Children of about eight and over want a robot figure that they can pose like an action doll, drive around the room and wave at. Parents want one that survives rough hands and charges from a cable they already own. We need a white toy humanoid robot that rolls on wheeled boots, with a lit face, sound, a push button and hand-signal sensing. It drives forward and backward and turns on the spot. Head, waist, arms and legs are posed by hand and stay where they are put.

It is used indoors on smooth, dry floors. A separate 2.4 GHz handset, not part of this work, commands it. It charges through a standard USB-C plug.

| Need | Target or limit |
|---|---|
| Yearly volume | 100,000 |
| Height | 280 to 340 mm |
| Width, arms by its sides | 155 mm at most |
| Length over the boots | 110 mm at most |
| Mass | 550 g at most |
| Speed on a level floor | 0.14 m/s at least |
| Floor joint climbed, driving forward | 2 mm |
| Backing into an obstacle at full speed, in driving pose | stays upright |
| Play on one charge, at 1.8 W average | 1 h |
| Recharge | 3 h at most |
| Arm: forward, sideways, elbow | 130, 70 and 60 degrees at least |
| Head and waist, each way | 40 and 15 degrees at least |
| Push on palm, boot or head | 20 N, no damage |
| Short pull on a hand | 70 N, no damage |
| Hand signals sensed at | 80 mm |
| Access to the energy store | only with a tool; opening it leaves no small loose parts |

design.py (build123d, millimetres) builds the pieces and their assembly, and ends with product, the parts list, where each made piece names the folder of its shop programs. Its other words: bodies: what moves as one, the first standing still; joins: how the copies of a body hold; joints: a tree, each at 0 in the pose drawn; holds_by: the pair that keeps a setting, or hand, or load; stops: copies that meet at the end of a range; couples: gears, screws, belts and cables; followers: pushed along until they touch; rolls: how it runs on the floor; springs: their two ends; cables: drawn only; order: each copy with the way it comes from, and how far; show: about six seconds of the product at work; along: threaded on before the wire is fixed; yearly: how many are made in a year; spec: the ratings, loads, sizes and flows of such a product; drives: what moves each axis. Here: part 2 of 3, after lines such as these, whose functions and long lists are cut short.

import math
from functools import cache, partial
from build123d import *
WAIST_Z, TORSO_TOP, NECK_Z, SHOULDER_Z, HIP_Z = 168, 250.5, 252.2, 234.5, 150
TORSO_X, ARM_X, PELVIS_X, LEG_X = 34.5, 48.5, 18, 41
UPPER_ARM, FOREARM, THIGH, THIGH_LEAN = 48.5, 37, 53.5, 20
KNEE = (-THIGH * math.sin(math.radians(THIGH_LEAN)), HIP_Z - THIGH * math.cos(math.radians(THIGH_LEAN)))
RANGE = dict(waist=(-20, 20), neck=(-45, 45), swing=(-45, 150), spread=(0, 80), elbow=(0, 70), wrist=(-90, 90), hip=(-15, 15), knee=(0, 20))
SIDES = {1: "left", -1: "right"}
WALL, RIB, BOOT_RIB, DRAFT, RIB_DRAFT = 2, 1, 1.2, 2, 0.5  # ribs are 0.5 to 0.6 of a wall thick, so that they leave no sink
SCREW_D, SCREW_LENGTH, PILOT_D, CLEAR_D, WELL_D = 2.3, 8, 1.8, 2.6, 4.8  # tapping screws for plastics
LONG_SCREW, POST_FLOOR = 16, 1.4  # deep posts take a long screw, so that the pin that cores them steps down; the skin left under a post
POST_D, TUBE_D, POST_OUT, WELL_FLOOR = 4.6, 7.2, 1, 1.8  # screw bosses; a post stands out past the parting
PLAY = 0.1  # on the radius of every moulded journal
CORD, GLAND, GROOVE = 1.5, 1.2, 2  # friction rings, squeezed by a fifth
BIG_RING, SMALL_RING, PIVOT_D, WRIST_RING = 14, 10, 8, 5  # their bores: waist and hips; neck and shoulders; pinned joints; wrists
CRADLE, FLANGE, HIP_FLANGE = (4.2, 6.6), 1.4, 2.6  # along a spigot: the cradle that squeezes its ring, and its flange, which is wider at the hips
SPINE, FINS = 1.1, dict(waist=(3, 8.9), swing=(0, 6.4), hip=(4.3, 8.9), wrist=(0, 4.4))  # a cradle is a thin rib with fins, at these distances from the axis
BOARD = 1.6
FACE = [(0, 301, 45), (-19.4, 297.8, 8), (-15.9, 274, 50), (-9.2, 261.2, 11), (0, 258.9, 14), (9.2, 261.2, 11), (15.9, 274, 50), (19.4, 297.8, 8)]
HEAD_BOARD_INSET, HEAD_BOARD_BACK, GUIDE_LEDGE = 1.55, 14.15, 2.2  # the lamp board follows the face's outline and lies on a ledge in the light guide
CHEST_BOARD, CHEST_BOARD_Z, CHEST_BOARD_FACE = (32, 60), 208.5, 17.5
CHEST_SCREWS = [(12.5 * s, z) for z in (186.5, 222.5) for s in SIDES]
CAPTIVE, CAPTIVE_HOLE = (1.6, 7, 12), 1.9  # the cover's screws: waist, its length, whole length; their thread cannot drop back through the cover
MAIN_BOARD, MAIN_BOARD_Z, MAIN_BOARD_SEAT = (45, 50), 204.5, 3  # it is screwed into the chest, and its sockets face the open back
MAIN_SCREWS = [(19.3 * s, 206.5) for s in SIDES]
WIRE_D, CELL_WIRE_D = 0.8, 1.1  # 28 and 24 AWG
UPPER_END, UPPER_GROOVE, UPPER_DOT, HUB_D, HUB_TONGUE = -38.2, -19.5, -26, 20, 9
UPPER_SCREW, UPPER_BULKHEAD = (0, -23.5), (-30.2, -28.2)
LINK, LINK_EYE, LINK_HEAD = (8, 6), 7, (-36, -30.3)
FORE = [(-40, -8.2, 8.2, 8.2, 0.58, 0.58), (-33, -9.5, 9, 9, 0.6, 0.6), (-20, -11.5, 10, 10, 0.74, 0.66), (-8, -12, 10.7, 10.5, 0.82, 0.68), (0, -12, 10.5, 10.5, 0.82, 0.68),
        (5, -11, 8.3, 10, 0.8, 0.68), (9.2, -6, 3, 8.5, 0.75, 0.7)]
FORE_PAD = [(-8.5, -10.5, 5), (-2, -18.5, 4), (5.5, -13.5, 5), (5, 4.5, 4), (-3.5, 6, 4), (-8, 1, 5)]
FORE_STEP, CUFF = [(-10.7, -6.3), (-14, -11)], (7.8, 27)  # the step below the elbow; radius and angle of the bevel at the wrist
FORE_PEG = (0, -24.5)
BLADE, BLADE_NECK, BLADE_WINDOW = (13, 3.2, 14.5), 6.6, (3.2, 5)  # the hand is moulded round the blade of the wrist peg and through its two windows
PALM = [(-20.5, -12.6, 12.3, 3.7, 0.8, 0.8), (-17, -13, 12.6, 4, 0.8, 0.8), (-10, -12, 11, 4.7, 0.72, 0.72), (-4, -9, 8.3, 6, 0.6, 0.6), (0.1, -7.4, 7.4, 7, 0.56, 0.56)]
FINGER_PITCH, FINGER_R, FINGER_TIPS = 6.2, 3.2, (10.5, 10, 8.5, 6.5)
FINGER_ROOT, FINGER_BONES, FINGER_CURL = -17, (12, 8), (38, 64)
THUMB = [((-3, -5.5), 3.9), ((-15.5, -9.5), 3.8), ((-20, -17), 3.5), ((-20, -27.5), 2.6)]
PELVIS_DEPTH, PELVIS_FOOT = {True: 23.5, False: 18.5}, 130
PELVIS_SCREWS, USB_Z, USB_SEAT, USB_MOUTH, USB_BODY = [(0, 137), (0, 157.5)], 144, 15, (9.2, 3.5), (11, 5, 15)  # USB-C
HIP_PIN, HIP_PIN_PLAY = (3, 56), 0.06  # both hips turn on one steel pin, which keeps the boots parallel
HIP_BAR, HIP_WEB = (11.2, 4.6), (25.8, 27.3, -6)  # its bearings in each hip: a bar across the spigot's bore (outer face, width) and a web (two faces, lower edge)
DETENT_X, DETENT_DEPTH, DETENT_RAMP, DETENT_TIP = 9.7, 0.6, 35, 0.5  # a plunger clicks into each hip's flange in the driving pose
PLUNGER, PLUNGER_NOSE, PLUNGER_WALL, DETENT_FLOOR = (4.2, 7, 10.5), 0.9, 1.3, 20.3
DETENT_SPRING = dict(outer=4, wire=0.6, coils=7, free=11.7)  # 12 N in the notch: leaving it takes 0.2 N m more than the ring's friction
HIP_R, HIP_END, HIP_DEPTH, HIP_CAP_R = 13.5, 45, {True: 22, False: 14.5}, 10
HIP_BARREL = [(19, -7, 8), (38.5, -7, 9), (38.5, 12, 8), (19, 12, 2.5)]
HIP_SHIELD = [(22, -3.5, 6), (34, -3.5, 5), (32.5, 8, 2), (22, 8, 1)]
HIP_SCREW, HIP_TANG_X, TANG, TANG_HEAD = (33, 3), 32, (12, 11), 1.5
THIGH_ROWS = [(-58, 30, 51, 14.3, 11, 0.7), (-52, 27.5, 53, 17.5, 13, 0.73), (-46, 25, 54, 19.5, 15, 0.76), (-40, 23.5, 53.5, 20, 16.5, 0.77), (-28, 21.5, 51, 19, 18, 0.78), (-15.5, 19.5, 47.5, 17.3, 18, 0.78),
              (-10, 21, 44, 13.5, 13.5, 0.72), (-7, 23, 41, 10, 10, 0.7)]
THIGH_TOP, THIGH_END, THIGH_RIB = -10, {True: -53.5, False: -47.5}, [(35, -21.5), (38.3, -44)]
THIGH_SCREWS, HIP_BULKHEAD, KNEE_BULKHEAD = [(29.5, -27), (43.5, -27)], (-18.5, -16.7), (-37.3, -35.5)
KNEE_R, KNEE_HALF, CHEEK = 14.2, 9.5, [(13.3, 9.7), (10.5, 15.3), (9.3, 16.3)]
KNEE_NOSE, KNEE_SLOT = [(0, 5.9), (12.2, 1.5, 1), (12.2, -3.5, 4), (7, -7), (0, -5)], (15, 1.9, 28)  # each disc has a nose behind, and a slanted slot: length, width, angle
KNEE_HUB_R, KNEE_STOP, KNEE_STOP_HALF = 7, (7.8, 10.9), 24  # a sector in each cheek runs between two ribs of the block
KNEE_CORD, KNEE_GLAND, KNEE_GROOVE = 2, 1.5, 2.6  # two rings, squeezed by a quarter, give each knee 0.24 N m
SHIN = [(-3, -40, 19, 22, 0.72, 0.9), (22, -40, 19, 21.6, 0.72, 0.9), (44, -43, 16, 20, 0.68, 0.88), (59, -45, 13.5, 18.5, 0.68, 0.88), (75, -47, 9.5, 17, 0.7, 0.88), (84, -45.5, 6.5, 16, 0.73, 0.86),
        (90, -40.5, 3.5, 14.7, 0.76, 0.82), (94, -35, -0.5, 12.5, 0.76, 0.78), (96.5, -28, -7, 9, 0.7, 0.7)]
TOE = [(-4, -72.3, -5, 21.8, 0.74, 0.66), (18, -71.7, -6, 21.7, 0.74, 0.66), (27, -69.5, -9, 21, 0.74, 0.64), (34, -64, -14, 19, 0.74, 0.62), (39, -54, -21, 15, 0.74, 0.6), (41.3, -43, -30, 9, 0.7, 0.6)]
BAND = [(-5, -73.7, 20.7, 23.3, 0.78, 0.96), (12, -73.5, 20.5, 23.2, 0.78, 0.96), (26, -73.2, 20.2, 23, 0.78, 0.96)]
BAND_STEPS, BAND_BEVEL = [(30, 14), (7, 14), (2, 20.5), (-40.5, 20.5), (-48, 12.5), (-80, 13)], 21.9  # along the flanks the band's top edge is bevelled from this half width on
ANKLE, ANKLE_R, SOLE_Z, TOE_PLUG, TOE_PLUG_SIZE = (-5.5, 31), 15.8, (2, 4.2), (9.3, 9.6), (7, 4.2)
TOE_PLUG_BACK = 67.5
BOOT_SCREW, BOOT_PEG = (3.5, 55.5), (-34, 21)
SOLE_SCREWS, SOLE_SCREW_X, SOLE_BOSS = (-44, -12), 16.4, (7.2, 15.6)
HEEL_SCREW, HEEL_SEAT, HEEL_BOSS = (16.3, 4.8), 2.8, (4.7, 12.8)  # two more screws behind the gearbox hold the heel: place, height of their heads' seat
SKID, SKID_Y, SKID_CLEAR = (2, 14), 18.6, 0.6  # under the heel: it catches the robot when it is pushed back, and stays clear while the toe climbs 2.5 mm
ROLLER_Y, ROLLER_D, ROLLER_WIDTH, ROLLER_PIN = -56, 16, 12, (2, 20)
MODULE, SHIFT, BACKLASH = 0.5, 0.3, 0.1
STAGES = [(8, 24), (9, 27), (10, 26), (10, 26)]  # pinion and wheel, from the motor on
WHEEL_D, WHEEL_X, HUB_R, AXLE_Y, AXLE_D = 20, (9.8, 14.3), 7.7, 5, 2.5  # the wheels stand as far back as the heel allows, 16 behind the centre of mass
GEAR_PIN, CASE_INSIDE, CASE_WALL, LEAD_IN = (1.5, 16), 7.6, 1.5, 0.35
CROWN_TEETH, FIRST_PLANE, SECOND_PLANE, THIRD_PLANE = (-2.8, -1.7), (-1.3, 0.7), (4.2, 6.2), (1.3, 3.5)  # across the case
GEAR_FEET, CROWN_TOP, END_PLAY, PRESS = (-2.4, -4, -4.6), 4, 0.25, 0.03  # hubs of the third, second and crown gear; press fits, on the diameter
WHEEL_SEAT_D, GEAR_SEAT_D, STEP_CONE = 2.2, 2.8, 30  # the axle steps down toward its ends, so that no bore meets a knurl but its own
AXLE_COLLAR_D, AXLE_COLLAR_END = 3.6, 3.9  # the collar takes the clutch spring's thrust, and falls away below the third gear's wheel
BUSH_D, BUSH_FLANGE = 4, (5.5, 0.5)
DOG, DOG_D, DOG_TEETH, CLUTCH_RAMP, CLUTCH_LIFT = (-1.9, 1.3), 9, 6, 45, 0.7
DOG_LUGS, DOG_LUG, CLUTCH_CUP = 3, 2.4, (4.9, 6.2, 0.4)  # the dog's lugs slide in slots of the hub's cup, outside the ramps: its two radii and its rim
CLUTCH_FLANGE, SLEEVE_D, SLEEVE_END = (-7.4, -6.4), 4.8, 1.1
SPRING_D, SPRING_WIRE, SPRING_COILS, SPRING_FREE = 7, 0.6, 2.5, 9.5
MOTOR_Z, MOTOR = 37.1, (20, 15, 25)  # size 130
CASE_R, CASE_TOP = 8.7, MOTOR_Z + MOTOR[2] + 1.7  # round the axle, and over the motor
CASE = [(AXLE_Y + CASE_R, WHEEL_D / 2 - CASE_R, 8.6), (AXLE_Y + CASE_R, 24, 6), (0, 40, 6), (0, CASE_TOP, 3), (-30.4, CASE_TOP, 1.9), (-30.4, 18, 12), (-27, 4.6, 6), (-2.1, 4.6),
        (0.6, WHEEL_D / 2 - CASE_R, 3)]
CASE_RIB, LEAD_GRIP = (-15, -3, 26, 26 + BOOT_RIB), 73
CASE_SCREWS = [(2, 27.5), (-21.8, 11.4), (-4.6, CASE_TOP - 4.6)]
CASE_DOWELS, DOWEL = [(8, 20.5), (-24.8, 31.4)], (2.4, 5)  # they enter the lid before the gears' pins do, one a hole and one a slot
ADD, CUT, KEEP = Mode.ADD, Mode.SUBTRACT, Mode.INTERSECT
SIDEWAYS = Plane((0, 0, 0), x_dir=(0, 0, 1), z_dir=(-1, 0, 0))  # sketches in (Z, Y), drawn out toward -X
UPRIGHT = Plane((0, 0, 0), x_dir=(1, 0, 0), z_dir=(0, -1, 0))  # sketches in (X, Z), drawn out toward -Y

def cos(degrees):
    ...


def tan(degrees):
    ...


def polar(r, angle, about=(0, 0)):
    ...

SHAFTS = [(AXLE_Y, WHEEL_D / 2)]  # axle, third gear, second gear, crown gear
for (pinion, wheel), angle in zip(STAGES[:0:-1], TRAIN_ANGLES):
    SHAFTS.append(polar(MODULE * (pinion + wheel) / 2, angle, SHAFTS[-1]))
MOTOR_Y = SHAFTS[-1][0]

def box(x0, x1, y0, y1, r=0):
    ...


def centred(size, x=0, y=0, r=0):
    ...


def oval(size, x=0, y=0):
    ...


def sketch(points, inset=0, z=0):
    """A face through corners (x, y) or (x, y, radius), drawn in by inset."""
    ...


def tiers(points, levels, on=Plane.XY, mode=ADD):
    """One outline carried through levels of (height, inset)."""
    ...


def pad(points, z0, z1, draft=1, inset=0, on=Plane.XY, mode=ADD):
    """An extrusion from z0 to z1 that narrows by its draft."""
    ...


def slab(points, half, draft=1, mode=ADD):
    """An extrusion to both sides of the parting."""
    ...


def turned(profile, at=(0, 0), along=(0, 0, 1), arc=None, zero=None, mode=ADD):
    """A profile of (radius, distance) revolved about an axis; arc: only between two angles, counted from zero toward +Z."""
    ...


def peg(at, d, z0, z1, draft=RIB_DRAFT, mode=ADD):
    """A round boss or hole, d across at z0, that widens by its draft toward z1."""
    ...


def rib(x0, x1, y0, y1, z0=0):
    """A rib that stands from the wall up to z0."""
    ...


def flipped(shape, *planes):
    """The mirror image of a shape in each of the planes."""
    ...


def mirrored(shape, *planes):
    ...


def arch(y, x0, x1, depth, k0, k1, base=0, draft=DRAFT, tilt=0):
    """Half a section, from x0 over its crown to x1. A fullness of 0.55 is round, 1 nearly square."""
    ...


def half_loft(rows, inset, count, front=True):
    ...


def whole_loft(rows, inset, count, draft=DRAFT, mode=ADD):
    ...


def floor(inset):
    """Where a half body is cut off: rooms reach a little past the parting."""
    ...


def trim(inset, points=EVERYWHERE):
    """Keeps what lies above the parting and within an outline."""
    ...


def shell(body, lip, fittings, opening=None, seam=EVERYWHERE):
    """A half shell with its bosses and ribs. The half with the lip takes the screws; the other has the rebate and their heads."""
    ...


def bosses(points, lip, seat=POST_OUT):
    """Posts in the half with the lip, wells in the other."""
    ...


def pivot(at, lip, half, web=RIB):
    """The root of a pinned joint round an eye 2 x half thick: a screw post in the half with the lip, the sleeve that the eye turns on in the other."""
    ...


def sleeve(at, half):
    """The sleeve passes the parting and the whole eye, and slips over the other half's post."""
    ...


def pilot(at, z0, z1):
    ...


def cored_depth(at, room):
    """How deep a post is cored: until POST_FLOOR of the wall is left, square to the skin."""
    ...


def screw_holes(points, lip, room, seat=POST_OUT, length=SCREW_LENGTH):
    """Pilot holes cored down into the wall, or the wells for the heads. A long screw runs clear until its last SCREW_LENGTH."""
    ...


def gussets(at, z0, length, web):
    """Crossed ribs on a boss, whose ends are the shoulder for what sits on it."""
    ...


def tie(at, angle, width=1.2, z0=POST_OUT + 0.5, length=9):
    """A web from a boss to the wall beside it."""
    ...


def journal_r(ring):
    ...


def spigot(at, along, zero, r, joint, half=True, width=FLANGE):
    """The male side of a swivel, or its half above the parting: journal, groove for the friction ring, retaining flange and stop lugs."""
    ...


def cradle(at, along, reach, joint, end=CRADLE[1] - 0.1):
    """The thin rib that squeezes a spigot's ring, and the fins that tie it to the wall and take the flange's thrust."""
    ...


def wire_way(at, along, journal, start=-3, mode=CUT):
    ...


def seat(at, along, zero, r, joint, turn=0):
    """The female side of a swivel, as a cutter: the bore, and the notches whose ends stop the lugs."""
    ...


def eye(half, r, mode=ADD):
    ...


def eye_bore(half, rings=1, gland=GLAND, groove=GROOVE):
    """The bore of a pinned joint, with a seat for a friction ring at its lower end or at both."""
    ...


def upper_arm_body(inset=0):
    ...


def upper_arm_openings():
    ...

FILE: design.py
@cache
def upper_arm_half(front):
    with BuildPart() as fittings:
        pivot((0, 0), front, HUB_TONGUE / 2)
        bosses([UPPER_SCREW], front)
        if front:
            pad(centred((TUBE_D, RIB), *UPPER_SCREW), POST_OUT, 34, -RIB_DRAFT)  # ties the post to the ribs beside it
        rib(-12, 12, *UPPER_BULKHEAD)
        for s in SIDES:
            rib(*sorted(s * (LINK[1] / 2 + x) for x in (0.25, 1.55)), UPPER_END, -14, 0.1)  # stiffen the arm round the link
    with BuildPart() as groove:
        pad(box(-14, 14, UPPER_GROOVE - 0.5, UPPER_GROOVE + 0.5), -0.1, 14, -1)
        add(upper_arm_body(0.4), mode=CUT)
    with BuildPart() as half:
        add(shell(upper_arm_body, front, fittings.part, upper_arm_openings(), box(-15, 15, -18, -9.5)))
        slab(box(-LINK[1] / 2 - PLAY, LINK[1] / 2 + PLAY, UPPER_BULKHEAD[0] - 1, UPPER_BULKHEAD[1] + 0.6), LINK[0] / 2 + 0.05, RIB_DRAFT, CUT)
        add(groove.part, mode=CUT)
        if front:
            peg(UPPER_SCREW, POST_D, -POST_OUT, 0)  # the post bears on the other half's well
        else:
            sleeve((0, 0), HUB_TONGUE / 2)
        screw_holes([(0, 0), UPPER_SCREW], front, upper_arm_body(WALL))
    return half.part


def make_left_upper_arm_front():
    return upper_arm_half(True)


def make_left_upper_arm_back():
    return mirrored(upper_arm_half(False), Plane.XY)


def make_right_upper_arm_front():
    return mirrored(upper_arm_half(True), Plane.YZ)


def make_right_upper_arm_back():
    return mirrored(upper_arm_half(False), Plane.XY, Plane.YZ)


def make_elbow_link():
    neck, half, top = LINK[0] / 2, LINK[1] / 2, UPPER_ARM + UPPER_BULKHEAD[1] + 0.3
    low, high = (UPPER_ARM + y for y in LINK_HEAD)
    with BuildPart() as link:
        eye(half, LINK_EYE)
        tiers(box(-neck, neck, 5, top), [(-half, 0.9), (0.9 - half, 0.04), (0, 0), (half - 0.9, 0.04), (half, 0.9)])
        slab(box(-neck - 1.6, neck + 1.6, low, high), half)
        eye_bore(half)
        for s in SIDES:
            pad(oval((5.6, 3.2), 0, (low + high) / 2 + 0.5), s * 0.9, s * 4, -1, mode=CUT)  # cored out
            pad(oval((1.5, high - 6.2), 0, (high + 6.2) / 2), s * 1.1, s * 4, -1, mode=CUT)
    return link.part


@cache
def forearm_body(outer, inset=0):
    with BuildPart() as arm:
        half_loft(FORE, inset, 14)
        trim(inset, [(-14, -FOREARM), (20, -FOREARM), (20, 10), (-7.6, 10, 10), *FORE_STEP])
        if not inset:
            turned([(0, -FOREARM - 1), (CUFF[0] - tan(CUFF[1]), -FOREARM - 1), (CUFF[0] + 25 * tan(CUFF[1]), 25 - FOREARM), (20, 20), (0, 20)], along=(0, 1, 0), mode=KEEP)
        if outer and not inset:
            tiers(FORE_PAD, [(6, -0.1), (10.7, 0), (11.1, 0.5)])
            tiers(FORE_PAD, [(10.5, 1.2), (11.5, 1.3), (11.8, 1.7)])
    return arm.part


@cache
def elbow_slot():
    neck, fold = LINK[0] / 2 + 0.1, 90 + RANGE["elbow"][1]  # the slot's two ends stop the link
    with BuildPart() as slot:
        slab([(neck, 0), (neck, 12), (-14, 12), polar(14, fold, polar(neck, fold + 90)), polar(neck, fold + 90)], LINK[1] / 2 + 0.15, 3)
        eye(LINK[1] / 2 + 0.15, LINK_EYE + 0.3)
    return slot.part


@cache
def wrist_seat():
    with BuildPart() as cutter:
        seat((0, -FOREARM), (0, 1, 0), (1, 0, 0), journal_r(WRIST_RING), "wrist")
    return cutter.part


@cache
def forearm_half(outer):
    body = partial(forearm_body, outer)
    with BuildPart() as fittings:
        pivot((0, 0), outer, LINK[1] / 2)
        cradle((0, -FOREARM), (0, 1, 0), 12, "wrist")
        peg(FORE_PEG, 3 if outer else 5.4, 1 - 2 * outer, 14)  # peg and socket, cemented, at the wrist
    with BuildPart() as half:
        add(shell(body, outer, fittings.part, elbow_slot(), box(-15, 15, -29, -12)))
        add(wrist_seat() if outer else flipped(wrist_seat(), Plane.XY), mode=CUT)
        screw_holes([(0, 0)], outer, body(WALL))
        if outer:
            turned([(0, 0), (1.5, 0), (1.455, -4.6), (1.2, -5), (0, -5)], FORE_PEG)
        else:
            sleeve((0, 0), LINK[1] / 2)
            turned([(0, 0), (1.75, 0), (1.75, 1), (1.53, 1.3), (1.47, 7.4), (0, 7.4)], FORE_PEG, mode=CUT)
    return half.part


def make_left_forearm_outer():
    return forearm_half(True)


def make_left_forearm_inner():
    return mirrored(forearm_half(False), Plane.XY)


def make_right_forearm_outer():
    return mirrored(forearm_half(True), Plane.XY)


def make_right_forearm_inner():
    return forearm_half(False)


def knuckles(tip):
    """A finger's joints as (Y, Z), from its root to its tip."""
    line = [(FINGER_ROOT, 0)]
    for length, curl in zip((*FINGER_BONES, tip), (0, *FINGER_CURL)):
        line.append(polar(length, 180 + curl, line[-1]))
    return line


def bone(a, b, r0, r1, last=False):
    """One joint of a finger, with round ends that run into its neighbours."""
    way = Vector(b) - Vector(a)
    start, end = -r0 + 1.4, way.length + (0 if last else r1 - 1.4)
    turned([(0, start), (r0, start, r0 - 0.3), (r1, end, r1 - 0.3), (0, end)], a, way.normalized())


def peg_bore(length, mode):  # cored out
    turned([(0, length), (1.25 + length * tan(RIB_DRAFT), length), (1.25, 1), (0, 0.8)], along=(0, 1, 0), mode=mode)


def blade_windows(reach, mode):
    for s in SIDES:
        pad(centred(BLADE_WINDOW, s * (BLADE_WINDOW[0] / 2 + 1.2), BLADE_WINDOW[1] / 2 + 2.5 - BLADE[2], 1), -BLADE[1] / 2 - 0.3, reach, -1, mode=mode)


@cache
def make_wrist_peg():
    neck, half, thick, length = BLADE_NECK / 2, BLADE[0] / 2, BLADE[1] / 2, BLADE[2]
    with BuildPart() as blade:
        side = [(neck, 0.4), (neck, -2.5), (half, -4.5, 1.5), (half, -length, 2)]
        pad([*side, *[(-x, *rest) for x, *rest in reversed(side)]], -thick - 1, thick + 1, 0)
        pad([(0, thick), (-half - 1, thick - 0.15), (-half - 1, 0.15 - thick), (0, -thick), (half + 1, 0.15 - thick), (half + 1, thick - 0.15)], -1, length + 1, 0, on=UPRIGHT, mode=KEEP)
        blade_windows(thick + 1, CUT)
    with BuildPart() as wrist:
        spigot((0, 0), (0, 1, 0), (1, 0, 0), journal_r(WRIST_RING), "wrist", False)
        turned([(0, -1), (10, -1), (10, 0.2), (0, -0.05)], along=(0, 1, 0), mode=CUT)
        add(blade.part)
        peg_bore(10, CUT)
    return wrist.part


@cache
def hand_body():
    web = list(zip(knuckles(2), (0, FINGER_CURL[0] / 2, sum(FINGER_CURL) / 2, FINGER_CURL[1])))
    with BuildPart() as hand:
        whole_loft(PALM, 0, 8)
        turned([(0, -0.05), (9, -0.25), (9, 1), (0, 1)], along=(0, 1, 0), mode=CUT)
        # a web joins the fingers
        pad([polar(1.2 * s, -curl, (z, y)) for s in SIDES for (y, z), curl in web[::s]], -1.5 * FINGER_PITCH, 1.5 * FINGER_PITCH, 0, on=SIDEWAYS)
        for k, tip in enumerate(FINGER_TIPS):
            joints = [((k - 1.5) * FINGER_PITCH, y, z) for y, z in knuckles(tip)]
            for n, (a, b) in enumerate(zip(joints, joints[1:])):
                bone(a, b, FINGER_R - 0.12 * n, FINGER_R - (0.05, 0.17, 1.1)[n], n == 2)
        for n, ((a, r0), (b, r1)) in enumerate(zip(THUMB, THUMB[1:])):
            bone(a, b, r0 - 0.1, r1, n == 2)
    return hand.part


@cache
def make_left_hand():
    with BuildPart() as hand:
        add(hand_body())
        add(make_wrist_peg(), mode=CUT)
    return hand.part


def make_right_hand():
    return mirrored(make_left_hand(), Plane.XY)


# ======== Pelvis and hips

WAIST_R = journal_r(BIG_RING)
PLUNGER_AT = WAIST_R + FLANGE - DETENT_DEPTH  # depth of its tip in the notch
PLUNGER_BACK = PLUNGER_NOSE + PLUNGER_WALL + 0.2
DETENT_FITTED, PLUNGER_TRAVEL = DETENT_FLOOR - PLUNGER_AT - PLUNGER_BACK, DETENT_FLOOR - PLUNGER_AT - PLUNGER[2]


@cache
def pelvis_body(front, inset=0):
    depth, top = PELVIS_DEPTH[front], WAIST_Z - 0.1
    with BuildPart() as pelvis:
        tiers([(-PELVIS_X, PELVIS_FOOT, 8), (PELVIS_X, PELVIS_FOOT, 8), (PELVIS_X, top, 2.3), (-PELVIS_X, top, 2.3)],
              [(floor(inset), inset), (depth - 2.5 - 0.4 * inset, inset + 0.45), (depth + 1, 3.4 + 1.3 * inset)])
        pad([(-5, PELVIS_FOOT - 1), (depth - 2.2, PELVIS_FOOT - 1, 9), (depth + 0.3, top + 0.9, 9.5), (-5, top + 0.9)], -30, 30, 0, inset, SIDEWAYS, KEEP)
        if not inset:
            spigot((0, WAIST_Z), (0, 1, 0), (1, 0, 0), WAIST_R, "waist")
    return pelvis.part


@cache
def pelvis_openings():
    with BuildPart() as openings:
        seat((PELVIS_X, HIP_Z), (-1, 0, 0), (0, -1, 0), WAIST_R, "hip", THIGH_LEAN)
        mirror(about=Plane.YZ)
    return openings.part


def waist_way(mode):  # leaves a full wall under the ring's groove
    wire_way((0, WAIST_Z), (0, 1, 0), WAIST_R - 0.7, mode=mode)


def usb_mouth(mode):
    pad(oval(USB_MOUTH, 0, USB_Z), USB_SEAT - 0.5, 20, -1, mode=mode)  # USB-C


def pelvis_half(front):
    socket = centred(USB_BODY, 0, USB_Z)
    with BuildPart() as fittings:
        bosses(PELVIS_SCREWS, front)
        # The middle ribs of both halves close on the hips' pin; the front one also backs the charging socket
        rib(-SPINE / 2, SPINE / 2, PELVIS_SCREWS[0][1] if front else USB_Z + USB_BODY[1] / 2 + 0.4, PELVIS_SCREWS[1][1], PLAY)
        for s in SIDES:
            cradle((s * PELVIS_X, HIP_Z), (-s, 0, 0), HIP_Z - PELVIS_FOOT, "hip")  # from floor to roof
            if front:
                guide = centred(PLUNGER[:2], s * DETENT_X, HIP_Z)
                pad(guide, PLUNGER_AT + PLUNGER_NOSE + 0.1, 34, -RIB_DRAFT, -RIB - 0.1)
                pad(guide, DETENT_FLOOR, PLUNGER_AT, -RIB_DRAFT, -0.04, mode=CUT)
        if not front:
            pad(socket, 9, 20, -RIB_DRAFT, -1.3)
            pad(socket, USB_SEAT, 8, -RIB_DRAFT, -PLAY, mode=CUT)
    with BuildPart() as half:
        add(shell(partial(pelvis_body, front), front, fittings.part))
        add(pelvis_openings() if front else flipped(pelvis_openings(), Plane.XY), mode=CUT)
        waist_way(CUT)
        turned(box(0, (HIP_PIN[0] - PRESS) / 2, -2, 2), (0, HIP_Z), (1, 0, 0), mode=CUT)
        screw_holes(PELVIS_SCREWS, front, pelvis_body(front, WALL), length=LONG_SCREW)
        if not front:
            usb_mouth(CUT)
    return half.part


def make_pelvis_front():
    return pelvis_half(True)


def make_pelvis_back():
    return mirrored(pelvis_half(False), Plane.XY)


def make_hip_pin():
    return make_pin(*HIP_PIN)


def wedge(tip, height):
    """The plunger's nose and its notch, as (across, along) from the tip."""
    half = DETENT_TIP / 2 + height / tan(DETENT_RAMP)
    return [(half, tip + height), (DETENT_TIP / 2, tip), (-DETENT_TIP / 2, tip), (-half, tip + height)]


def make_detent_plunger():
    half, inside, length = PLUNGER[1] / 2, PLUNGER[1] / 2 - PLUNGER_WALL, PLUNGER[2]
    leg = [(half, PLUNGER_NOSE), (half - 0.1, length - 0.4), (half - 0.4, length), (inside + 0.1, length), (inside, PLUNGER_BACK)]
    outline = [*wedge(0, PLUNGER_NOSE)[::-1], *leg, *[(-y, z) for y, z in reversed(leg)]]
    with BuildPart() as plunger:
        pad([(z, y) for y, z in outline], -PLUNGER[0] / 2, PLUNGER[0] / 2, 0, on=SIDEWAYS)
        tiers(centred((PLUNGER[0], 20)), [(-1, 0.05), (PLUNGER_NOSE, 0.01), (length + 1, 0.12)], mode=KEEP)
    return plunger.part


def make_detent_spring():  # the room that its coils take up
    r = DETENT_SPRING["outer"] / 2
    with BuildPart() as spring:
        turned(box(r - DETENT_SPRING["wire"], r, 0, DETENT_FITTED))
    return spring.part


@cache
def hip_body(front, inset=0):
    depth, inner, outer, r = HIP_DEPTH[front], PELVIS_X + 0.1 + inset, HIP_END - inset, HIP_R - inset
    with BuildPart() as hip:
        tiers(HIP_BARREL, [(-1, inset), (depth - 2.5 - 0.4 * inset, inset + 0.4), (depth - inset, 2 + 0.6 * inset)])
        turned([(0, inner), (r, inner + 0.25), (r, outer - 1.8 + 0.6 * inset), (r - 1.5 + 0.6 * inset, outer - 0.25), (0, outer)], along=(1, 0, 0))
        pad(box(0, 60, -30, 30), floor(inset), 34, 0, mode=KEEP)
        if not inset:
            spigot((PELVIS_X, 0), (-1, 0, 0), (0, -1, 0), WAIST_R, "hip", width=HIP_FLANGE)
            tang = HIP_TANG_X - TANG[0] / 2, HIP_TANG_X + TANG[0] / 2
            pad(box(*tang, HIP_BULKHEAD[0] - 1, -11), 0, TANG[1] / 2)
            pad(box(tang[0] - TANG_HEAD, tang[1] + TANG_HEAD, HIP_BULKHEAD[0] - 1.9, HIP_BULKHEAD[0] - 0.1), 0, TANG[1] / 2 + TANG_HEAD)
        if not inset and front:
            notch = [polar(across, 90 - THIGH_LEAN, polar(along, -THIGH_LEAN)) for across, along in wedge(PLUNGER_AT - 0.02, 2)]
            pad(notch, -7, -DETENT_X - PLUNGER[0] / 2 - 0.2, 0, on=SIDEWAYS, mode=CUT)
            tiers(HIP_SHIELD, [(depth - 0.5, -0.2), (depth + 0.9, 0.3)])
            turned([(0, depth), (3.4, depth), (3.2, depth + 1.6), (2.8, depth + 1.9), (0, depth + 1.9)], (28, 2))
    return hip.part


@cache
def hip_cap_seat():
    with BuildPart() as cutter:
        turned([(0, HIP_END - 6), (HIP_CAP_R + PLAY, HIP_END - 6), (HIP_CAP_R + PLAY, HIP_END + 1), (0, HIP_END + 1.6)], along=(1, 0, 0))
    return cutter.part


def hip_way(mode):  # narrow, to leave the journal a strong wall
    wire_way((PELVIS_X, 0), (-1, 0, 0), WAIST_R - 1, mode=mode)


def tang_bore(mode):
    slab(centred((TANG[0] - 4, 14), HIP_TANG_X, -16), TANG[1] / 2 - 1.8, 3.5, mode)

@cache
def hip_half(front):
    with BuildPart() as fittings:
        bosses([HIP_SCREW], front)
        rib(HIP_END - 5.1, HIP_END - 3.7, -15, 15)  # behind the cap
        rib(*HIP_WEB, 15)
        tie(HIP_SCREW, 207, RIB, 0.1, 7.3)  # stops the pin's end
    with BuildPart() as way:  # the motor's leads pass below the bar
        hip_way(ADD)
        pad(box(0, HIP_BAR[0], -HIP_BAR[1] / 2, HIP_BAR[1] / 2), -1, 6, -RIB_DRAFT, mode=CUT)
    r, mouth, end = (HIP_PIN[0] + HIP_PIN_PLAY) / 2, PELVIS_X - CRADLE[1] - 0.4 - HIP_FLANGE, HIP_PIN[1] / 2 + 0.3
    with BuildPart() as half:
        add(shell(partial(hip_body, front), front, fittings.part))
        add(hip_cap_seat(), mode=CUT)
        add(way.part, mode=CUT)
        for start, stop in ((mouth, HIP_BAR[0] + 1), (HIP_WEB[0], end)):
            turned([(0, start - 0.3), (r + LEAD_IN + 0.3, start - 0.3), (r, start + LEAD_IN), (r, stop), (0, stop + 0.1)], along=(1, 0, 0), mode=CUT)
        tang_bore(CUT)
        screw_holes([HIP_SCREW], front, hip_body(front, WALL), length=LONG_SCREW)
    return half.part


def make_left_hip_front():
    return hip_half(True)


def make_left_hip_back():
    return mirrored(hip_half(False), Plane.XY)


def make_right_hip_front():
    return mirrored(hip_half(True), Plane.YZ)


def make_right_hip_back():
    return mirrored(hip_half(False), Plane.XY, Plane.YZ)


def make_hip_cap():
    r = HIP_CAP_R
    with BuildPart() as cap:
        turned([(0, -0.9), (r - 1.5, -0.9), (r - 1.4, -3.5), (r + 1, -3.5), (r + 1, -2.35), (r, -2.35), (r - 0.05, 0.9), (r - 0.6, 1.4), (r - 1.6, 1.4), (r - 2.3, 0.4), (r - 3.6, 0.4),
                (r - 4.2, 1.6), (0, 1.6)])
    return cap.part


# ======== Thighs and knees

THIGH_FACE = [(-10, -70), (20.4, -70), (16.1, -14.8), (14.2, -13.4), (13.6, 0), (-10, 0)]  # the flat front, and the step under its collar


@cache
def thigh_body(front, inset=0):
    with BuildPart() as thigh:
        half_loft([(*row, row[-1]) for row in THIGH_ROWS], inset, 16, front)
        trim(inset, box(0, 70, THIGH_END[front], THIGH_TOP))
        if front:
            pad(THIGH_FACE, -70, 70, 0, inset, SIDEWAYS, KEEP)
        if front and not inset:
            (z0, y0), (z1, y1) = THIGH_FACE[1:3]
            top, bottom = (Vector(x, y, z1 + (z0 - z1) * (y - y1) / (y0 - y1)) for x, y in THIGH_RIB)
            face = Plane((top + bottom) / 2, x_dir=top - bottom, z_dir=(0, z0 - z1, y1 - y0))
            tiers(oval(((top - bottom).length + 2, 5)), [(-0.8, -0.4), (0.8, 0.6)], face)
    return thigh.part


@cache
def thigh_openings():
    cheek = [(KNEE_R + 0.2, KNEE_HALF + 0.2), (CHEEK[0][0] + 0.3, KNEE_HALF + 0.3), (CHEEK[1][0] + 0.3, CHEEK[1][1] + 0.1), (CHEEK[2][0] + 0.3, CHEEK[2][1] + 0.2), (CHEEK[2][0], 24), (0, 25)]
    with BuildPart() as openings:
        turned([(0, 16), (HIP_R + PLAY, 17), (HIP_R + PLAY, 50), (0, 51)], along=(1, 0, 0))
        slab(box(17.5, 49.5, THIGH_TOP - WALL - 0.6, 0), 7.7)
        turned([*[(r, -x) for r, x in reversed(cheek)], *cheek], (LEG_X, -THIGH), (1, 0, 0))
    return openings.part


@cache
def thigh_half(front):
    with BuildPart() as fittings:
        bosses(THIGH_SCREWS, front)
        tie(THIGH_SCREWS[0], 180, 2)
        tie(THIGH_SCREWS[1], 0, 2)
        rib(15, 60, *HIP_BULKHEAD)
        rib(15, 60, *KNEE_BULKHEAD)
    with BuildPart() as half:
        add(shell(partial(thigh_body, front), front, fittings.part, seam=box(0, 70, -38, -16)))
        add(thigh_openings(), mode=CUT)
        for x, bulkhead in ((HIP_TANG_X, HIP_BULKHEAD), (LEG_X, KNEE_BULKHEAD)):
            slab(centred((TANG[0] + PLAY, 4), x, sum(bulkhead) / 2), TANG[1] / 2 + PLAY / 2, RIB_DRAFT, CUT)
        screw_holes(THIGH_SCREWS, front, thigh_body(front, WALL))
    return half.part


def make_left_thigh_front():
    return thigh_half(True)


def make_left_thigh_back():
    return mirrored(thigh_half(False), Plane.XY)


def make_right_thigh_front():
    return mirrored(thigh_half(True), Plane.YZ)


def make_right_thigh_back():
    return mirrored(thigh_half(False), Plane.XY, Plane.YZ)


def make_knee_block():
    web, inside, head, tang = 0.9, KNEE_R - 2.6, THIGH + KNEE_BULKHEAD[1] + 0.1, TANG[1] / 2
    with BuildPart() as pocket:
        turned([(KNEE_HUB_R, web), (inside, web), (inside + 0.15, KNEE_HALF + 1), (KNEE_HUB_R - 0.15, KNEE_HALF + 1)])
        for end, s in zip(RANGE["knee"], (-1, 1)):
            angle = 180 + end + s * (KNEE_STOP_HALF + 0.2)
            foot = polar(2, angle + 90 * s)
            pad([polar(5, angle), polar(13, angle), polar(13, angle, foot), polar(5, angle, foot)], 0, KNEE_HALF + 2, RIB_DRAFT, mode=CUT)  # the stops
        pad(box(1.9 - tang, tang - 1.9, 9, head + 3), web, KNEE_HALF + 1, -1)  # the wires come in from the thigh
        pad([polar(10, 285), polar(16, 288), polar(16, 312), polar(10, 315)], web, KNEE_HALF + 1, -1)  # and leave for the boot
    with BuildPart() as block:
        side = [(KNEE_R - 0.12, KNEE_HALF - 2.3), (KNEE_R - 1.3, KNEE_HALF), (0, KNEE_HALF)]
        turned([*[(r, -z) for r, z in reversed(side)], (KNEE_R, 0), *side])
        slab(box(-tang, tang, 12, head + 1), TANG[0] / 2)
        slab(box(-tang - TANG_HEAD, tang + TANG_HEAD, head, head + 1.8), TANG[0] / 2)
        add([pocket.part, flipped(pocket.part, Plane.XY)], mode=CUT)
        eye_bore(KNEE_HALF, 2, KNEE_GLAND, KNEE_GROOVE)
    return block.part


# ======== Boots

@cache
def boot_body(inset=0):
    with BuildPart() as shin:
        half_loft(SHIN, inset, 18)
        pad([(-31.5, -8), (40, -8), (40, 110), (-48.5, 110)], -1, 30, 4, inset, mode=KEEP)
    with BuildPart() as steps:
        if inset:
            pad([(-80, -8), (30, -8), (30, 12.5), (-9, 12.5), (-21, 20.5), *BAND_STEPS[3:5], (-80, 12.5)], -1, 30, 1, inset)  # the room follows the band, but passes below the ankle's groove
        else:
            tiers([(-80, -8), (30, -8), *BAND_STEPS], [(-1, 0), (BAND_BEVEL, 0.4), (BAND_BEVEL + 2.5, 2.6)])
            pad([(-1, 5), (12, 5), (12, 12), (7.5, 16.7), (-1, 17)], 58, 79, 0, on=SIDEWAYS)
    with BuildPart() as boot:
        half_loft(BAND, inset, 4)
        add(steps.part, mode=KEEP)
        if not inset:
            turned([(0, 19), (ANKLE_R + 0.6, 19), (ANKLE_R + 2, 25), (0, 25)], ANKLE, mode=CUT)
        half_loft(TOE, inset, 14)
        add(shin.part)
        if not inset:
            turned([(0, -1), (ANKLE_R + 0.3, -1), (ANKLE_R, 20.8), (12.6, 24), (10.3, 24.2), (8.8, 22.6), (0, 22.6)], ANKLE)
        else:
            turned([(0, -1), (ANKLE_R - 1.2 - inset, -1), (ANKLE_R - 1.5 - inset, 22.6 - inset), (0, 22.6 - inset)], ANKLE)
        (r0, x0), (r1, x1), (r2, x2) = CHEEK
        turned([(0, -1), (r0 + 0.2 - inset, -1), (r0 - inset, x0 - 0.2 * inset), (r1 - 0.8 * inset, x1 - 0.6 * inset), (r2 - 0.4 * inset, x2 - inset), (0, x2 - inset)], KNEE)
        tiers([(KNEE[0] + y, KNEE[1] + z, *r) for y, z, *r in KNEE_NOSE], [(x0 - 1, inset - 0.1), (x1 - 0.6 * inset, inset), (x2 - inset, 0.9 + 0.6 * inset)])
        pad(box(-90, 40, 3 - inset / 2, 130), floor(inset), 34, 0, mode=KEEP)
    return boot.part


@cache
def boot_openings():
    r, edge = WHEEL_D / 2 + 0.5, WHEEL_X[1]
    with BuildPart() as openings:
        turned([(0, -2), (KNEE_R + 0.7, -2), (KNEE_R + 0.2, CHEEK[0][1] + 0.1), (0, CHEEK[0][1] + 0.1)], KNEE)
        pad(box(-80, 27, -4, SOLE_Z[1] + 0.24), -2, 26, RIB_DRAFT)
        turned([(0, -2), (r + 0.15, -2), (r, edge - 0.4), (r - 0.8, edge + 0.5), (0, edge + 0.5)], SHAFTS[0])  # room for the tyre in the heel's corner
    return openings.part


def sole_pilots():
    """The pilot holes of the sole's screws, and the holes that core their blocks beside the wall."""
    start = SOLE_Z[1] - 1
    for y, x, low, high in (*((y, SOLE_SCREW_X, *SOLE_BOSS) for y in SOLE_SCREWS), (*HEEL_SCREW, *HEEL_BOSS)):
        turned([(0, start), (PILOT_D / 2 + 0.4, start), (PILOT_D / 2 + 0.3, low - 0.1), (PILOT_D / 2, low + 0.3), (PILOT_D / 2 - 0.07, high - 1.2), (0, high - 1.2)], (y, 0, x), (0, 1, 0), mode=CUT)
    for y in SOLE_SCREWS:
        turned([(0, start), (1, start), (0.85, SOLE_BOSS[1] - 1.2), (0, SOLE_BOSS[1] - 1.2)], (y, 0, SOLE_SCREW_X + 3), (0, 1, 0), mode=CUT)


def heel_boss():
    (y, x), r, (low, high) = HEEL_SCREW, POST_D / 2 - 0.1, HEEL_BOSS
    with BuildPart() as boss:
        pad(box(y - r, 22, x - r, x + r), -low, -high - 1, -RIB_DRAFT, on=UPRIGHT)
        pad(box(0, 30, 0, high), 0, 12, -RIB_DRAFT, mode=KEEP)
    return boss.part


@cache
def boot_half(outer):
    with BuildPart() as fittings:
        pivot(KNEE, outer, KNEE_HALF, BOOT_RIB)
        bosses([BOOT_SCREW, BOOT_PEG], outer)
        if outer:
            for at in (BOOT_SCREW, BOOT_PEG):
                gussets(at, POST_OUT, 6.4, BOOT_RIB)
        near, far = KNEE_STOP  # the sector is a channel, open toward the pivot
        side = [(far, KNEE_STOP_HALF), (near, KNEE_STOP_HALF), (near, KNEE_STOP_HALF - 10), (far - 1.3, KNEE_STOP_HALF - 8.5)]
        pad([polar(r, 180 + angle, KNEE) for r, angle in ((far, 0), *side, (far - 1.3, 0), *((r, -angle) for r, angle in reversed(side)))], 4.5, 20, -RIB_DRAFT)
        rib(ROLLER_Y - BOOT_RIB / 2, ROLLER_Y + BOOT_RIB / 2, ROLLER_D / 2 + 1.5, 21, ROLLER_WIDTH / 2 + 1)  # braces the roller's boss
        rib(*CASE_RIB, CASE_INSIDE + CASE_WALL + 0.1)  # holds the gearbox upright when the robot turns
        rib(MOTOR_Y - 5, MOTOR_Y + 5, LEAD_GRIP - BOOT_RIB / 2, LEAD_GRIP + BOOT_RIB / 2, 0.45 * WIRE_D)  # grips the motor's leads
        peg((ROLLER_Y, ROLLER_D / 2), 4.4, ROLLER_WIDTH / 2 + 0.2, 34)
        for y in SOLE_SCREWS:
            rib(y - 2.1, y + 2.1, *SOLE_BOSS, SOLE_SCREW_X - 2.2)
        add(heel_boss())
    with BuildPart() as half:
        add(shell(boot_body, outer, fittings.part, boot_openings()))
        if outer:
            pilot(KNEE, -POST_OUT, CHEEK[2][1] - WALL)  # the disc's slot thins the skin over it
        else:
            sleeve(KNEE, KNEE_HALF)
        screw_holes([BOOT_SCREW] if outer else [KNEE, BOOT_SCREW], outer, boot_body(WALL))
        peg(BOOT_PEG, 2.4 if outer else 4.8, -2, cored_depth(BOOT_PEG, boot_body(WALL)), -RIB_DRAFT, CUT)
        peg((ROLLER_Y, ROLLER_D / 2), ROLLER_PIN[0] - 0.6, ROLLER_PIN[1] / 2, cored_depth((ROLLER_Y, ROLLER_D / 2), boot_body(WALL)), -RIB_DRAFT, CUT)
        peg((ROLLER_Y, ROLLER_D / 2), ROLLER_PIN[0] + 0.06, 0, ROLLER_PIN[1] / 2 + 0.2, 0, CUT)
        sole_pilots()
        pad(oval(KNEE_SLOT[:2]), CHEEK[2][1] - 0.6, 20, -3, on=Plane(KNEE, x_dir=polar(1, KNEE_SLOT[2]), z_dir=(0, 0, 1)), mode=CUT)
    return half.part


def make_left_boot_outer():
    return boot_half(True)


def toe_hole(mode, reach=76):
    pad(oval(TOE_PLUG_SIZE, *TOE_PLUG), 65.5, reach, -1, on=SIDEWAYS, mode=mode)


def make_left_boot_inner():
    with BuildPart() as half:
        add(boot_half(False))
        toe_hole(CUT)
        mirror(about=Plane.XY, mode=Mode.REPLACE)
    return half.part


def make_right_boot_outer():
    return mirrored(boot_half(True), Plane.XY)


def make_right_boot_inner():
    return boot_half(False)


def toe_pocket(mode):  # cored out
    pad(oval((2.8, TOE_PLUG_SIZE[1] - 2.2), TOE_PLUG[0] - 0.9, TOE_PLUG[1]), TOE_PLUG_BACK - 1, TOE_PLUG_BACK + 2.6, 1, on=SIDEWAYS, mode=mode)


def make_toe_plug():
    with BuildPart() as plug:
        pad(oval(TOE_PLUG_SIZE, *TOE_PLUG), TOE_PLUG_BACK, 74, 1, 0, SIDEWAYS)
        pad([(-60, 4), (-73.5, 4), (-72, 9.7, 20), (-69.2, 14), (-60, 14)], -20, 0, 0, on=UPRIGHT, mode=KEEP)
        toe_pocket(CUT)
        mirror(about=Plane.XY, mode=Mode.REPLACE)
    return plug.part


def sole_outline(inset, y):
    _, front, back, half, k0, k1 = BAND[1]
    return Face(Wire([arch(y, front + inset, back - inset, s * (half - inset), k0, k1) for s in SIDES]))


def make_sole():
    bottom, top = SOLE_Z
    with BuildPart() as sole:
        loft([sole_outline(2.4, bottom), sole_outline(0.35, bottom + 1.2), sole_outline(0.3, top)], ruled=True)
        loft([sole_outline(WALL + 0.2, top), sole_outline(WALL + 0.3, top + 1.4)], ruled=True)  # locates in the boot
        loft([sole_outline(WALL + 1.5, top - 0.5), sole_outline(WALL + 1.4, top + 1.5)], ruled=True, mode=CUT)
        pad(box(AXLE_Y + 7.5, 30, -30, 30), -top, -top - 2, 0, on=UPRIGHT, mode=CUT)  # the lip ends before the heel's bosses
        tiers(oval(SKID, SKID_Y), [(-bottom - 1.4, 0), (-SKID_CLEAR - 0.3, 0.05), (-SKID_CLEAR, 0.3)], UPRIGHT)
        for y in SOLE_SCREWS:
            for s in SIDES:
                at, head = (y, 0, s * SOLE_SCREW_X), SOLE_BOSS[0] - WELL_FLOOR - 0.05
                turned([(0, top - 1), (TUBE_D / 2 + 0.1, top - 1), (TUBE_D / 2, head + WELL_FLOOR), (0, head + WELL_FLOOR)], at, (0, 1, 0))
                turned([(0, 0), (WELL_D / 2 + 0.1, 0), (WELL_D / 2, head), (CLEAR_D / 2, head), (CLEAR_D / 2, 9), (0, 9)], at, (0, 1, 0), mode=CUT)
        for s in SIDES:
            at, r = (HEEL_SCREW[0], 0, s * HEEL_SCREW[1]), WELL_D / 2 + 1
            turned([(0, SKID_CLEAR + 0.4), (r - 0.05, SKID_CLEAR + 0.4), (r, top), (r - 0.1, top + 0.1), (1.9, top + 0.1), (1.8, HEEL_BOSS[0] - 0.05), (0, HEEL_BOSS[0] - 0.05)], at, (0, 1, 0))
            turned([(0, 0), (WELL_D / 2 + 0.05, 0), (WELL_D / 2, HEEL_SEAT), (CLEAR_D / 2, HEEL_SEAT), (CLEAR_D / 2, 9), (0, 9)], at, (0, 1, 0), mode=CUT)
            pad(centred((WHEEL_D - 3, WHEEL_X[1] - WHEEL_X[0] + 1.2), AXLE_Y, s * sum(WHEEL_X) / 2, 1), 0, -top - 0.5, -1, on=UPRIGHT, mode=CUT)
        pad(centred((2 * CASE_R - 3.2, sum(WHEEL_X)), AXLE_Y), 0, -top - 0.5, -1, on=UPRIGHT, mode=CUT)  # the gearbox fills the window between the wheels
        pad(centred((ROLLER_D - 0.5, ROLLER_WIDTH + 1.4), ROLLER_Y, 0, 1), 0, -top - 0.5, -1, on=UPRIGHT, mode=CUT)
    return sole.part


def make_toe_roller():
    r, half, bore = ROLLER_D / 2, ROLLER_WIDTH / 2, ROLLER_PIN[0] / 2 + 0.06
    side = [(bore, half), (2.3, half), (2.4, 0.9), (r - 1.9, 0.9), (r - 1.7, half), (r - 0.6, half), (r - 0.1, half - 1)]
    with BuildPart() as roller:
        turned([*side, (r, 0), *[(x, -z) for x, z in reversed(side)]])
    return roller.part


# ======== Wheel drive

@cache
def case_body(inset=0):
    with BuildPart() as case:
        pad(CASE, floor(inset), CASE_INSIDE + CASE_WALL - inset, 1, inset)
    return case.part


@cache
def motor_seat():
    with BuildPart() as cutter:
        turned([(0, MOTOR_Z - 3), (3.12, MOTOR_Z - 3), (3.12, MOTOR_Z + 1), (5.05, MOTOR_Z + 1), (5.05, MOTOR_Z + 28), (0, MOTOR_Z + 28.5)], (MOTOR_Y, 0), (0, 1, 0))
        slab(centred((17.5, 4), MOTOR_Y, MOTOR_Z + MOTOR[2] + 1), 1.3, 3)
    return cutter.part


def lead_in(at, d, z):
    """A chamfer at the lower mouth of a hole."""
    turned([(0, z - 0.1), (d / 2 + LEAD_IN + 0.1, z - 0.1), (d / 2 - 0.1, z + LEAD_IN + 0.1), (0, z + LEAD_IN + 0.1)], at, mode=CUT)


def case_half(base):
    hubs = [-z for z in GEAR_FEET] if base else (SECOND_PLANE[1], SECOND_PLANE[1], CROWN_TOP)
    with BuildPart() as fittings:
        bosses(CASE_SCREWS, base, seat=0)
        tie(CASE_SCREWS[2], 45, 3.4, 0)
        tie(CASE_SCREWS[0], 40, 3.4, 0)
        for at in CASE_DOWELS:
            peg(at, DOWEL[0] + (1 if base else 2.6), 0, 12)
        rib(-32, MOTOR_Y + MOTOR[0] / 2 + 1.4, MOTOR_Z - 1.5, MOTOR_Z - 0.1)
        rib(MOTOR_Y + MOTOR[0] / 2 + 0.1, MOTOR_Y + MOTOR[0] / 2 + 1.4, MOTOR_Z - 1.5, MOTOR_Z + 14)
        for at, z in zip(SHAFTS[1:], hubs):
            peg(at, 3.4, z + END_PLAY / 2, 12)
    with BuildPart() as room:
        add(case_body(CASE_WALL))
        add(fittings.part, mode=CUT)
    with BuildPart() as half:
        add(case_body())
        for at, root in ((BOOT_SCREW, (-3, BOOT_SCREW[1])), (BOOT_PEG, (-27, BOOT_PEG[1]))):
            pad(box(min(at[0], root[0]) - 4.4, max(at[0], root[0]) + 4.4, at[1] - 4.6, at[1] + 4.6, 4), 0, POST_OUT - 0.02, 0)
        add(room.part, mode=CUT)
        add(motor_seat(), mode=CUT)
        screw_holes(CASE_SCREWS, base, case_body(CASE_WALL), 0)
        peg(SHAFTS[0], BUSH_D - PRESS, CASE_INSIDE - 1, 12, 0, CUT)
        for at in SHAFTS[1:]:
            peg(at, GEAR_PIN[0] + 0.04, 0, GEAR_PIN[1] / 2 + 0.1, 0, CUT)
        for at, z in zip(SHAFTS[1:], hubs):
            lead_in(at, GEAR_PIN[0] + 0.04, z + END_PLAY / 2)
        (d, length), line = DOWEL, Vector(CASE_DOWELS[1]) - Vector(CASE_DOWELS[0])
        for at, slot in zip(CASE_DOWELS, (0, 0.5)):
            if base:
                turned([(0, 0), (d / 2, 0), (d / 2 - length * tan(RIB_DRAFT), 0.8 - length), (d / 2 - 0.5, -length), (0, -length)], at)
            elif slot:
                tiers(oval((d + 0.08 + slot, d + 0.08)), [(-0.1, -LEAD_IN - 0.1), (LEAD_IN, 0), (length + 0.6, 0.05)], Plane(at, x_dir=line, z_dir=(0, 0, 1)), CUT)
            else:
                peg(at, d + 0.08, 0, length + 0.6, -RIB_DRAFT, CUT)
                lead_in(at, d + 0.08, 0)
        for at in (BOOT_SCREW, BOOT_PEG):
            peg(at, POST_D + 0.15, -1, 2, 0, CUT)
    return half.part


def make_gearbox_base():
    return mirrored(case_half(True), Plane.XY)


def make_gearbox_lid():
    return case_half(False)


def involute(angle):
    return math.tan(angle) - angle


def half_tooth(teeth, shift, r):
    """Half the angle, in radians, that a 20 degree involute tooth takes up at radius r."""
    pitch = MODULE * teeth / 2
    thickness = MODULE * (math.pi / 2 + 2 * shift * tan(20)) - BACKLASH / 2
    return thickness / (2 * pitch) + involute(math.radians(20)) - involute(math.acos(min(pitch * cos(20) / r, 1)))


def spur(teeth, shift, z0, z1):
    pitch = MODULE * teeth / 2
    tip, root = pitch + MODULE * (shift + (0.85 if shift > 0 else 1)), pitch + MODULE * (shift - 1.25)
    foot = max(pitch * cos(20), root + 0.02)
    with BuildSketch(Plane.XY.offset(z0)) as wheel:
        with BuildLine():
            for k in range(teeth):
                flank = lambda s, r, k=k: polar(r, 360 * k / teeth + s * math.degrees(half_tooth(teeth, shift, r)))
                for s in SIDES:
                    Line(flank(s, root), flank(s, foot))
                    ThreePointArc(flank(s, foot), flank(s, (foot + tip) / 2), flank(s, tip))
                Line(flank(-1, tip), flank(1, tip))
                Line(flank(1, root), flank(-1, root, k + 1))
        make_face()
    return extrude(wheel.sketch, z1 - z0, dir=(0, 0, 1))


def pin_bore(foot):
    peg((0, 0), GEAR_PIN[0] + 0.08, -10, 10, 0, CUT)
    lead_in((0, 0), GEAR_PIN[0] + 0.08, foot)


def make_motor_pinion():
    with BuildPart() as gear:
        spur(STAGES[0][0], SHIFT, 0, 4.5)
        peg((0, 0), 1.98, -1, 6, 0, CUT)
    return gear.part


def crown_section(radius):
    """Across a crown tooth at this radius, where it meets the pinion as a rack of that pitch would."""
    pinion, teeth = STAGES[0]
    rolling = radius * pinion / teeth
    slope = math.tan(math.acos(MODULE * pinion / 2 * cos(20) / rolling))
    half = math.pi * radius / teeth - rolling * half_tooth(pinion, SHIFT, rolling) - BACKLASH / 2
    low, high = (min(half + (-z - rolling) * slope, 0.75) for z in CROWN_TEETH)
    return Plane.YZ.offset(radius) * sketch([(-low, CROWN_TEETH[0]), (low, CROWN_TEETH[0]), (high, CROWN_TEETH[1]), (-high, CROWN_TEETH[1])])


def make_crown_gear():
    back = CROWN_TEETH[0]
    with BuildPart() as tooth:
        loft([crown_section(5.9), crown_section(6.9)], ruled=True)
    with BuildPart() as gear:
        turned([(0, GEAR_FEET[2]), (3, GEAR_FEET[2]), (3.1, back - 1.3), (7.05, back - 1.3), (7.05, back), (0, back)])
        with PolarLocations(0, STAGES[0][1]):
            add(tooth.part)
        spur(STAGES[1][0], SHIFT, back, FIRST_PLANE[1] + 0.2)
        peg((0, 0), 3.4, FIRST_PLANE[1], CROWN_TOP, -1)
        pin_bore(GEAR_FEET[2])
    return gear.part


def make_second_gear():
    with BuildPart() as gear:
        spur(STAGES[1][1], -SHIFT, *FIRST_PLANE)
        spur(STAGES[2][0], SHIFT, FIRST_PLANE[1], SECOND_PLANE[1])
        peg((0, 0), 3.4, GEAR_FEET[1], FIRST_PLANE[0], 1)
        pin_bore(GEAR_FEET[1])
    return gear.part


def make_third_gear():
    with BuildPart() as gear:
        spur(STAGES[2][1], -SHIFT, *SECOND_PLANE)
        spur(STAGES[3][0], SHIFT, THIRD_PLANE[0] - 0.1, SECOND_PLANE[0])
        peg((0, 0), 3.3, GEAR_FEET[0], THIRD_PLANE[0], 1)
        pin_bore(GEAR_FEET[0])
    return gear.part


def clutch_teeth(z, mode=ADD):
    """Ridges that ride out of the dog's grooves at 0.055 to 0.065 N m when greased, and at 0.09 when dry."""
    foot = 0.2 + (CLUTCH_LIFT + 0.1) / tan(CLUTCH_RAMP)
    for k in range(DOG_TEETH):
        on = Plane((0, 0, 0), x_dir=(*polar(1, 360 * k / DOG_TEETH + 90), 0), z_dir=(*polar(1, 360 * k / DOG_TEETH), 0))
        pad([(-foot, z + 0.1), (foot, z + 0.1), (0.2, z - CLUTCH_LIFT), (-0.2, z - CLUTCH_LIFT)], 2.9 if mode == ADD else 2.2, 4.4 if mode == ADD else 4.8, 0, on=on, mode=mode)


def make_output_gear():
    with BuildPart() as gear:
        spur(STAGES[3][1], -SHIFT, *THIRD_PLANE)
        clutch_teeth(THIRD_PLANE[0])
        peg((0, 0), GEAR_SEAT_D + 0.1, -1, 6, 0, CUT)
    return gear.part


def lugs(width, r0, r1, z0, z1, draft, mode=ADD):
    for k in range(DOG_LUGS):
        angle = 360 * k / DOG_LUGS
        pad([polar(y, angle + 90, polar(x, angle)) for x, y in box(r0, r1, -width / 2, width / 2)], z0, z1, draft, mode=mode)


def make_clutch_dog():
    with BuildPart() as dog:
        peg((0, 0), DOG_D, *DOG, -1)
        lugs(DOG_LUG, DOG_D / 2 - 1, CLUTCH_CUP[1] - 0.1, DOG[0], CLUTCH_CUP[2] - 0.1, RIB_DRAFT)
        peg((0, 0), SLEEVE_D + 0.2, DOG[0] - 1, DOG[1] + 1, 0, CUT)
        clutch_teeth(THIRD_PLANE[0], CUT)
    return dog.part


def make_clutch_hub():
    (inside, outside, top), (back, seat), bore = CLUTCH_CUP, CLUTCH_FLANGE, (AXLE_D - PRESS) / 2
    with BuildPart() as hub:
        turned([(bore, back), (outside + 0.05, back), (outside - 0.05, top), (inside + 0.05, top), (inside - 0.05, seat), (SLEEVE_D / 2 + 0.05, seat), (SLEEVE_D / 2 - 0.03, SLEEVE_END - 0.3),
                (SLEEVE_D / 2 - 0.3, SLEEVE_END), (GEAR_SEAT_D / 2, SLEEVE_END), (bore, SLEEVE_END - (GEAR_SEAT_D / 2 - bore) / tan(STEP_CONE))])
        lugs(DOG_LUG + 0.2, inside - 1, outside + 1, DOG[0] - CLUTCH_LIFT - 0.4, top + 1, -RIB_DRAFT, CUT)
    return hub.part


def make_clutch_spring():  # the room that its coils take up; it presses with 10 N
    with BuildPart() as spring:
        turned(box(SPRING_D / 2 - SPRING_WIRE, SPRING_D / 2, 0, DOG[0] - CLUTCH_FLANGE[1]))
    return spring.part


def shoulder(small, large, z, way):
    """A conical step of the axle, on which a pressed hub stops."""
    return [(small / 2, z - way * (large - small) / 2 / tan(STEP_CONE)), (large / 2, z)][::way]


AXLE_PROFILE = [(0, -WHEEL_X[1]), (WHEEL_SEAT_D / 2 - 0.3, -WHEEL_X[1]), (WHEEL_SEAT_D / 2, 0.3 - WHEEL_X[1]), *shoulder(WHEEL_SEAT_D, AXLE_D, -WHEEL_X[0], 1),
                *shoulder(AXLE_D, GEAR_SEAT_D, SLEEVE_END, 1), (GEAR_SEAT_D / 2, THIRD_PLANE[1]), (AXLE_COLLAR_D / 2, THIRD_PLANE[1]), *shoulder(AXLE_D, AXLE_COLLAR_D, AXLE_COLLAR_END, -1),
                *shoulder(WHEEL_SEAT_D, AXLE_D, WHEEL_X[0], -1), (WHEEL_SEAT_D / 2, WHEEL_X[1] - 0.3), (WHEEL_SEAT_D / 2 - 0.3, WHEEL_X[1]), (0, WHEEL_X[1])]


def make_axle():  # the knurls under wheels and clutch hub stand 0.15 over their seats, and are drawn plain
    with BuildPart() as axle:
        turned(AXLE_PROFILE)
    return axle.part


def splines(mode):
    """Ribs on the rim that key the tyre."""
    for k in range(8):
        pad([polar(r, 45 * k + a) for r, a in ((HUB_R - 0.6, -5), (HUB_R + 0.7, -3), (HUB_R + 0.7, 3), (HUB_R - 0.6, 5))], WHEEL_X[0] + 0.5, WHEEL_X[1] - 1.6, mode=mode)


def make_wheel():
    (z0, z1), bore = WHEEL_X, (WHEEL_SEAT_D - PRESS) / 2
    with BuildPart() as wheel:
        turned([(AXLE_D / 2, z0), (HUB_R + 0.9, z0), (HUB_R + 0.9, z0 + 1), (HUB_R, z0 + 1), (HUB_R - 0.05, z1 - 0.4), (HUB_R - 0.4, z1), (HUB_R - 1.5, z1), (HUB_R - 1.6, z0 + 1.5),
                (2.7, z0 + 1.5), (2.6, z1), (bore, z1), (bore, z0 + (AXLE_D / 2 - bore) / tan(STEP_CONE))])
        splines(ADD)
    return wheel.part


def make_tyre():
    z0, z1, r = WHEEL_X[0] + 1, WHEEL_X[1], WHEEL_D / 2
    with BuildPart() as tyre:
        turned([(HUB_R - 0.2, z0), (r, z0), (r - 0.04, z1 - 0.6), (r - 0.6, z1), (HUB_R - 0.25, z1)])
        splines(CUT)
    return tyre.part


# ======== Boards

def bare_board(size, holes):
    with BuildPart() as board:
        pad(centred(size, r=2), 0, BOARD, 0)
        for at in holes:
            peg(at, CLEAR_D, -1, 3, 0, CUT)
    return board.part


MAIN_HOLES = [(x, z - MAIN_BOARD_Z) for x, z in MAIN_SCREWS]
CHEST_HOLES = [(x, z - CHEST_BOARD_Z) for x, z in CHEST_SCREWS]


def make_main_board():
    return bare_board(MAIN_BOARD, MAIN_HOLES)


def make_chest_board():
    return bare_board(CHEST_BOARD, CHEST_HOLES)


def make_head_board():
    with BuildPart() as board:
        pad(FACE, 0, BOARD, 0, HEAD_BOARD_INSET)
    return board.part


# ======== Bought parts

def pan_screw(shank):
    with BuildPart() as screw:
        turned([*shank, (2.2, 0), (2.2, 1.1), (1.45, 1.9), (0, 1.9)])
        for size in ((2.4, 0.5), (0.5, 2.4)):
            pad(centred(size), 0.8, 2, 0, mode=CUT)
    return screw.part


def make_screw(length=SCREW_LENGTH):
    return pan_screw([(0, -length), (0.25, -length), (SCREW_D / 2, 1.84 - length), (SCREW_D / 2, 0)])


def make_cover_screw():
    d, waist, length = CAPTIVE
    return pan_screw([(0, -length), (0.7, -length), (SCREW_D / 2, 0.8 - length), (SCREW_D / 2, -waist), (d / 2, -waist), (d / 2, 0)])

def make_ring(bore, cord=CORD):
    with BuildPart() as ring:
        Torus((bore + cord) / 2, cord / 2)
    return ring.part


def make_pin(d, length):
    with BuildPart() as pin:
        Cylinder(d / 2, length, align=(Align.CENTER, Align.CENTER, Align.MIN))
        chamfer(pin.edges().filter_by(GeomType.CIRCLE), d / 10)
    return pin.part


MOTOR_TAG = (7.5, 3)  # from the shaft, and over the end cap


def make_motor():  # without the capacitor across its tags
    across, flats, length = MOTOR
    with BuildPart() as motor:
        turned([(1.02, 1.7), (3.075, 1.7), (3.075, 0), (across / 2, 0), (across / 2, -length), (5, -length), (5, -length - 2), (1.02, -length - 2)])
        pad(centred((across + 2, flats)), -30, 3, 0, mode=KEEP)
        for s in SIDES:
            pad(centred((0.4, 1.8), s * MOTOR_TAG[0]), -length, -length - MOTOR_TAG[1], 0)
    return motor.part


def make_motor_shaft():
    with BuildPart() as shaft:
        peg((0, 0), 2, -MOTOR[2] - 2, 9.5, 0)
    return shaft.part
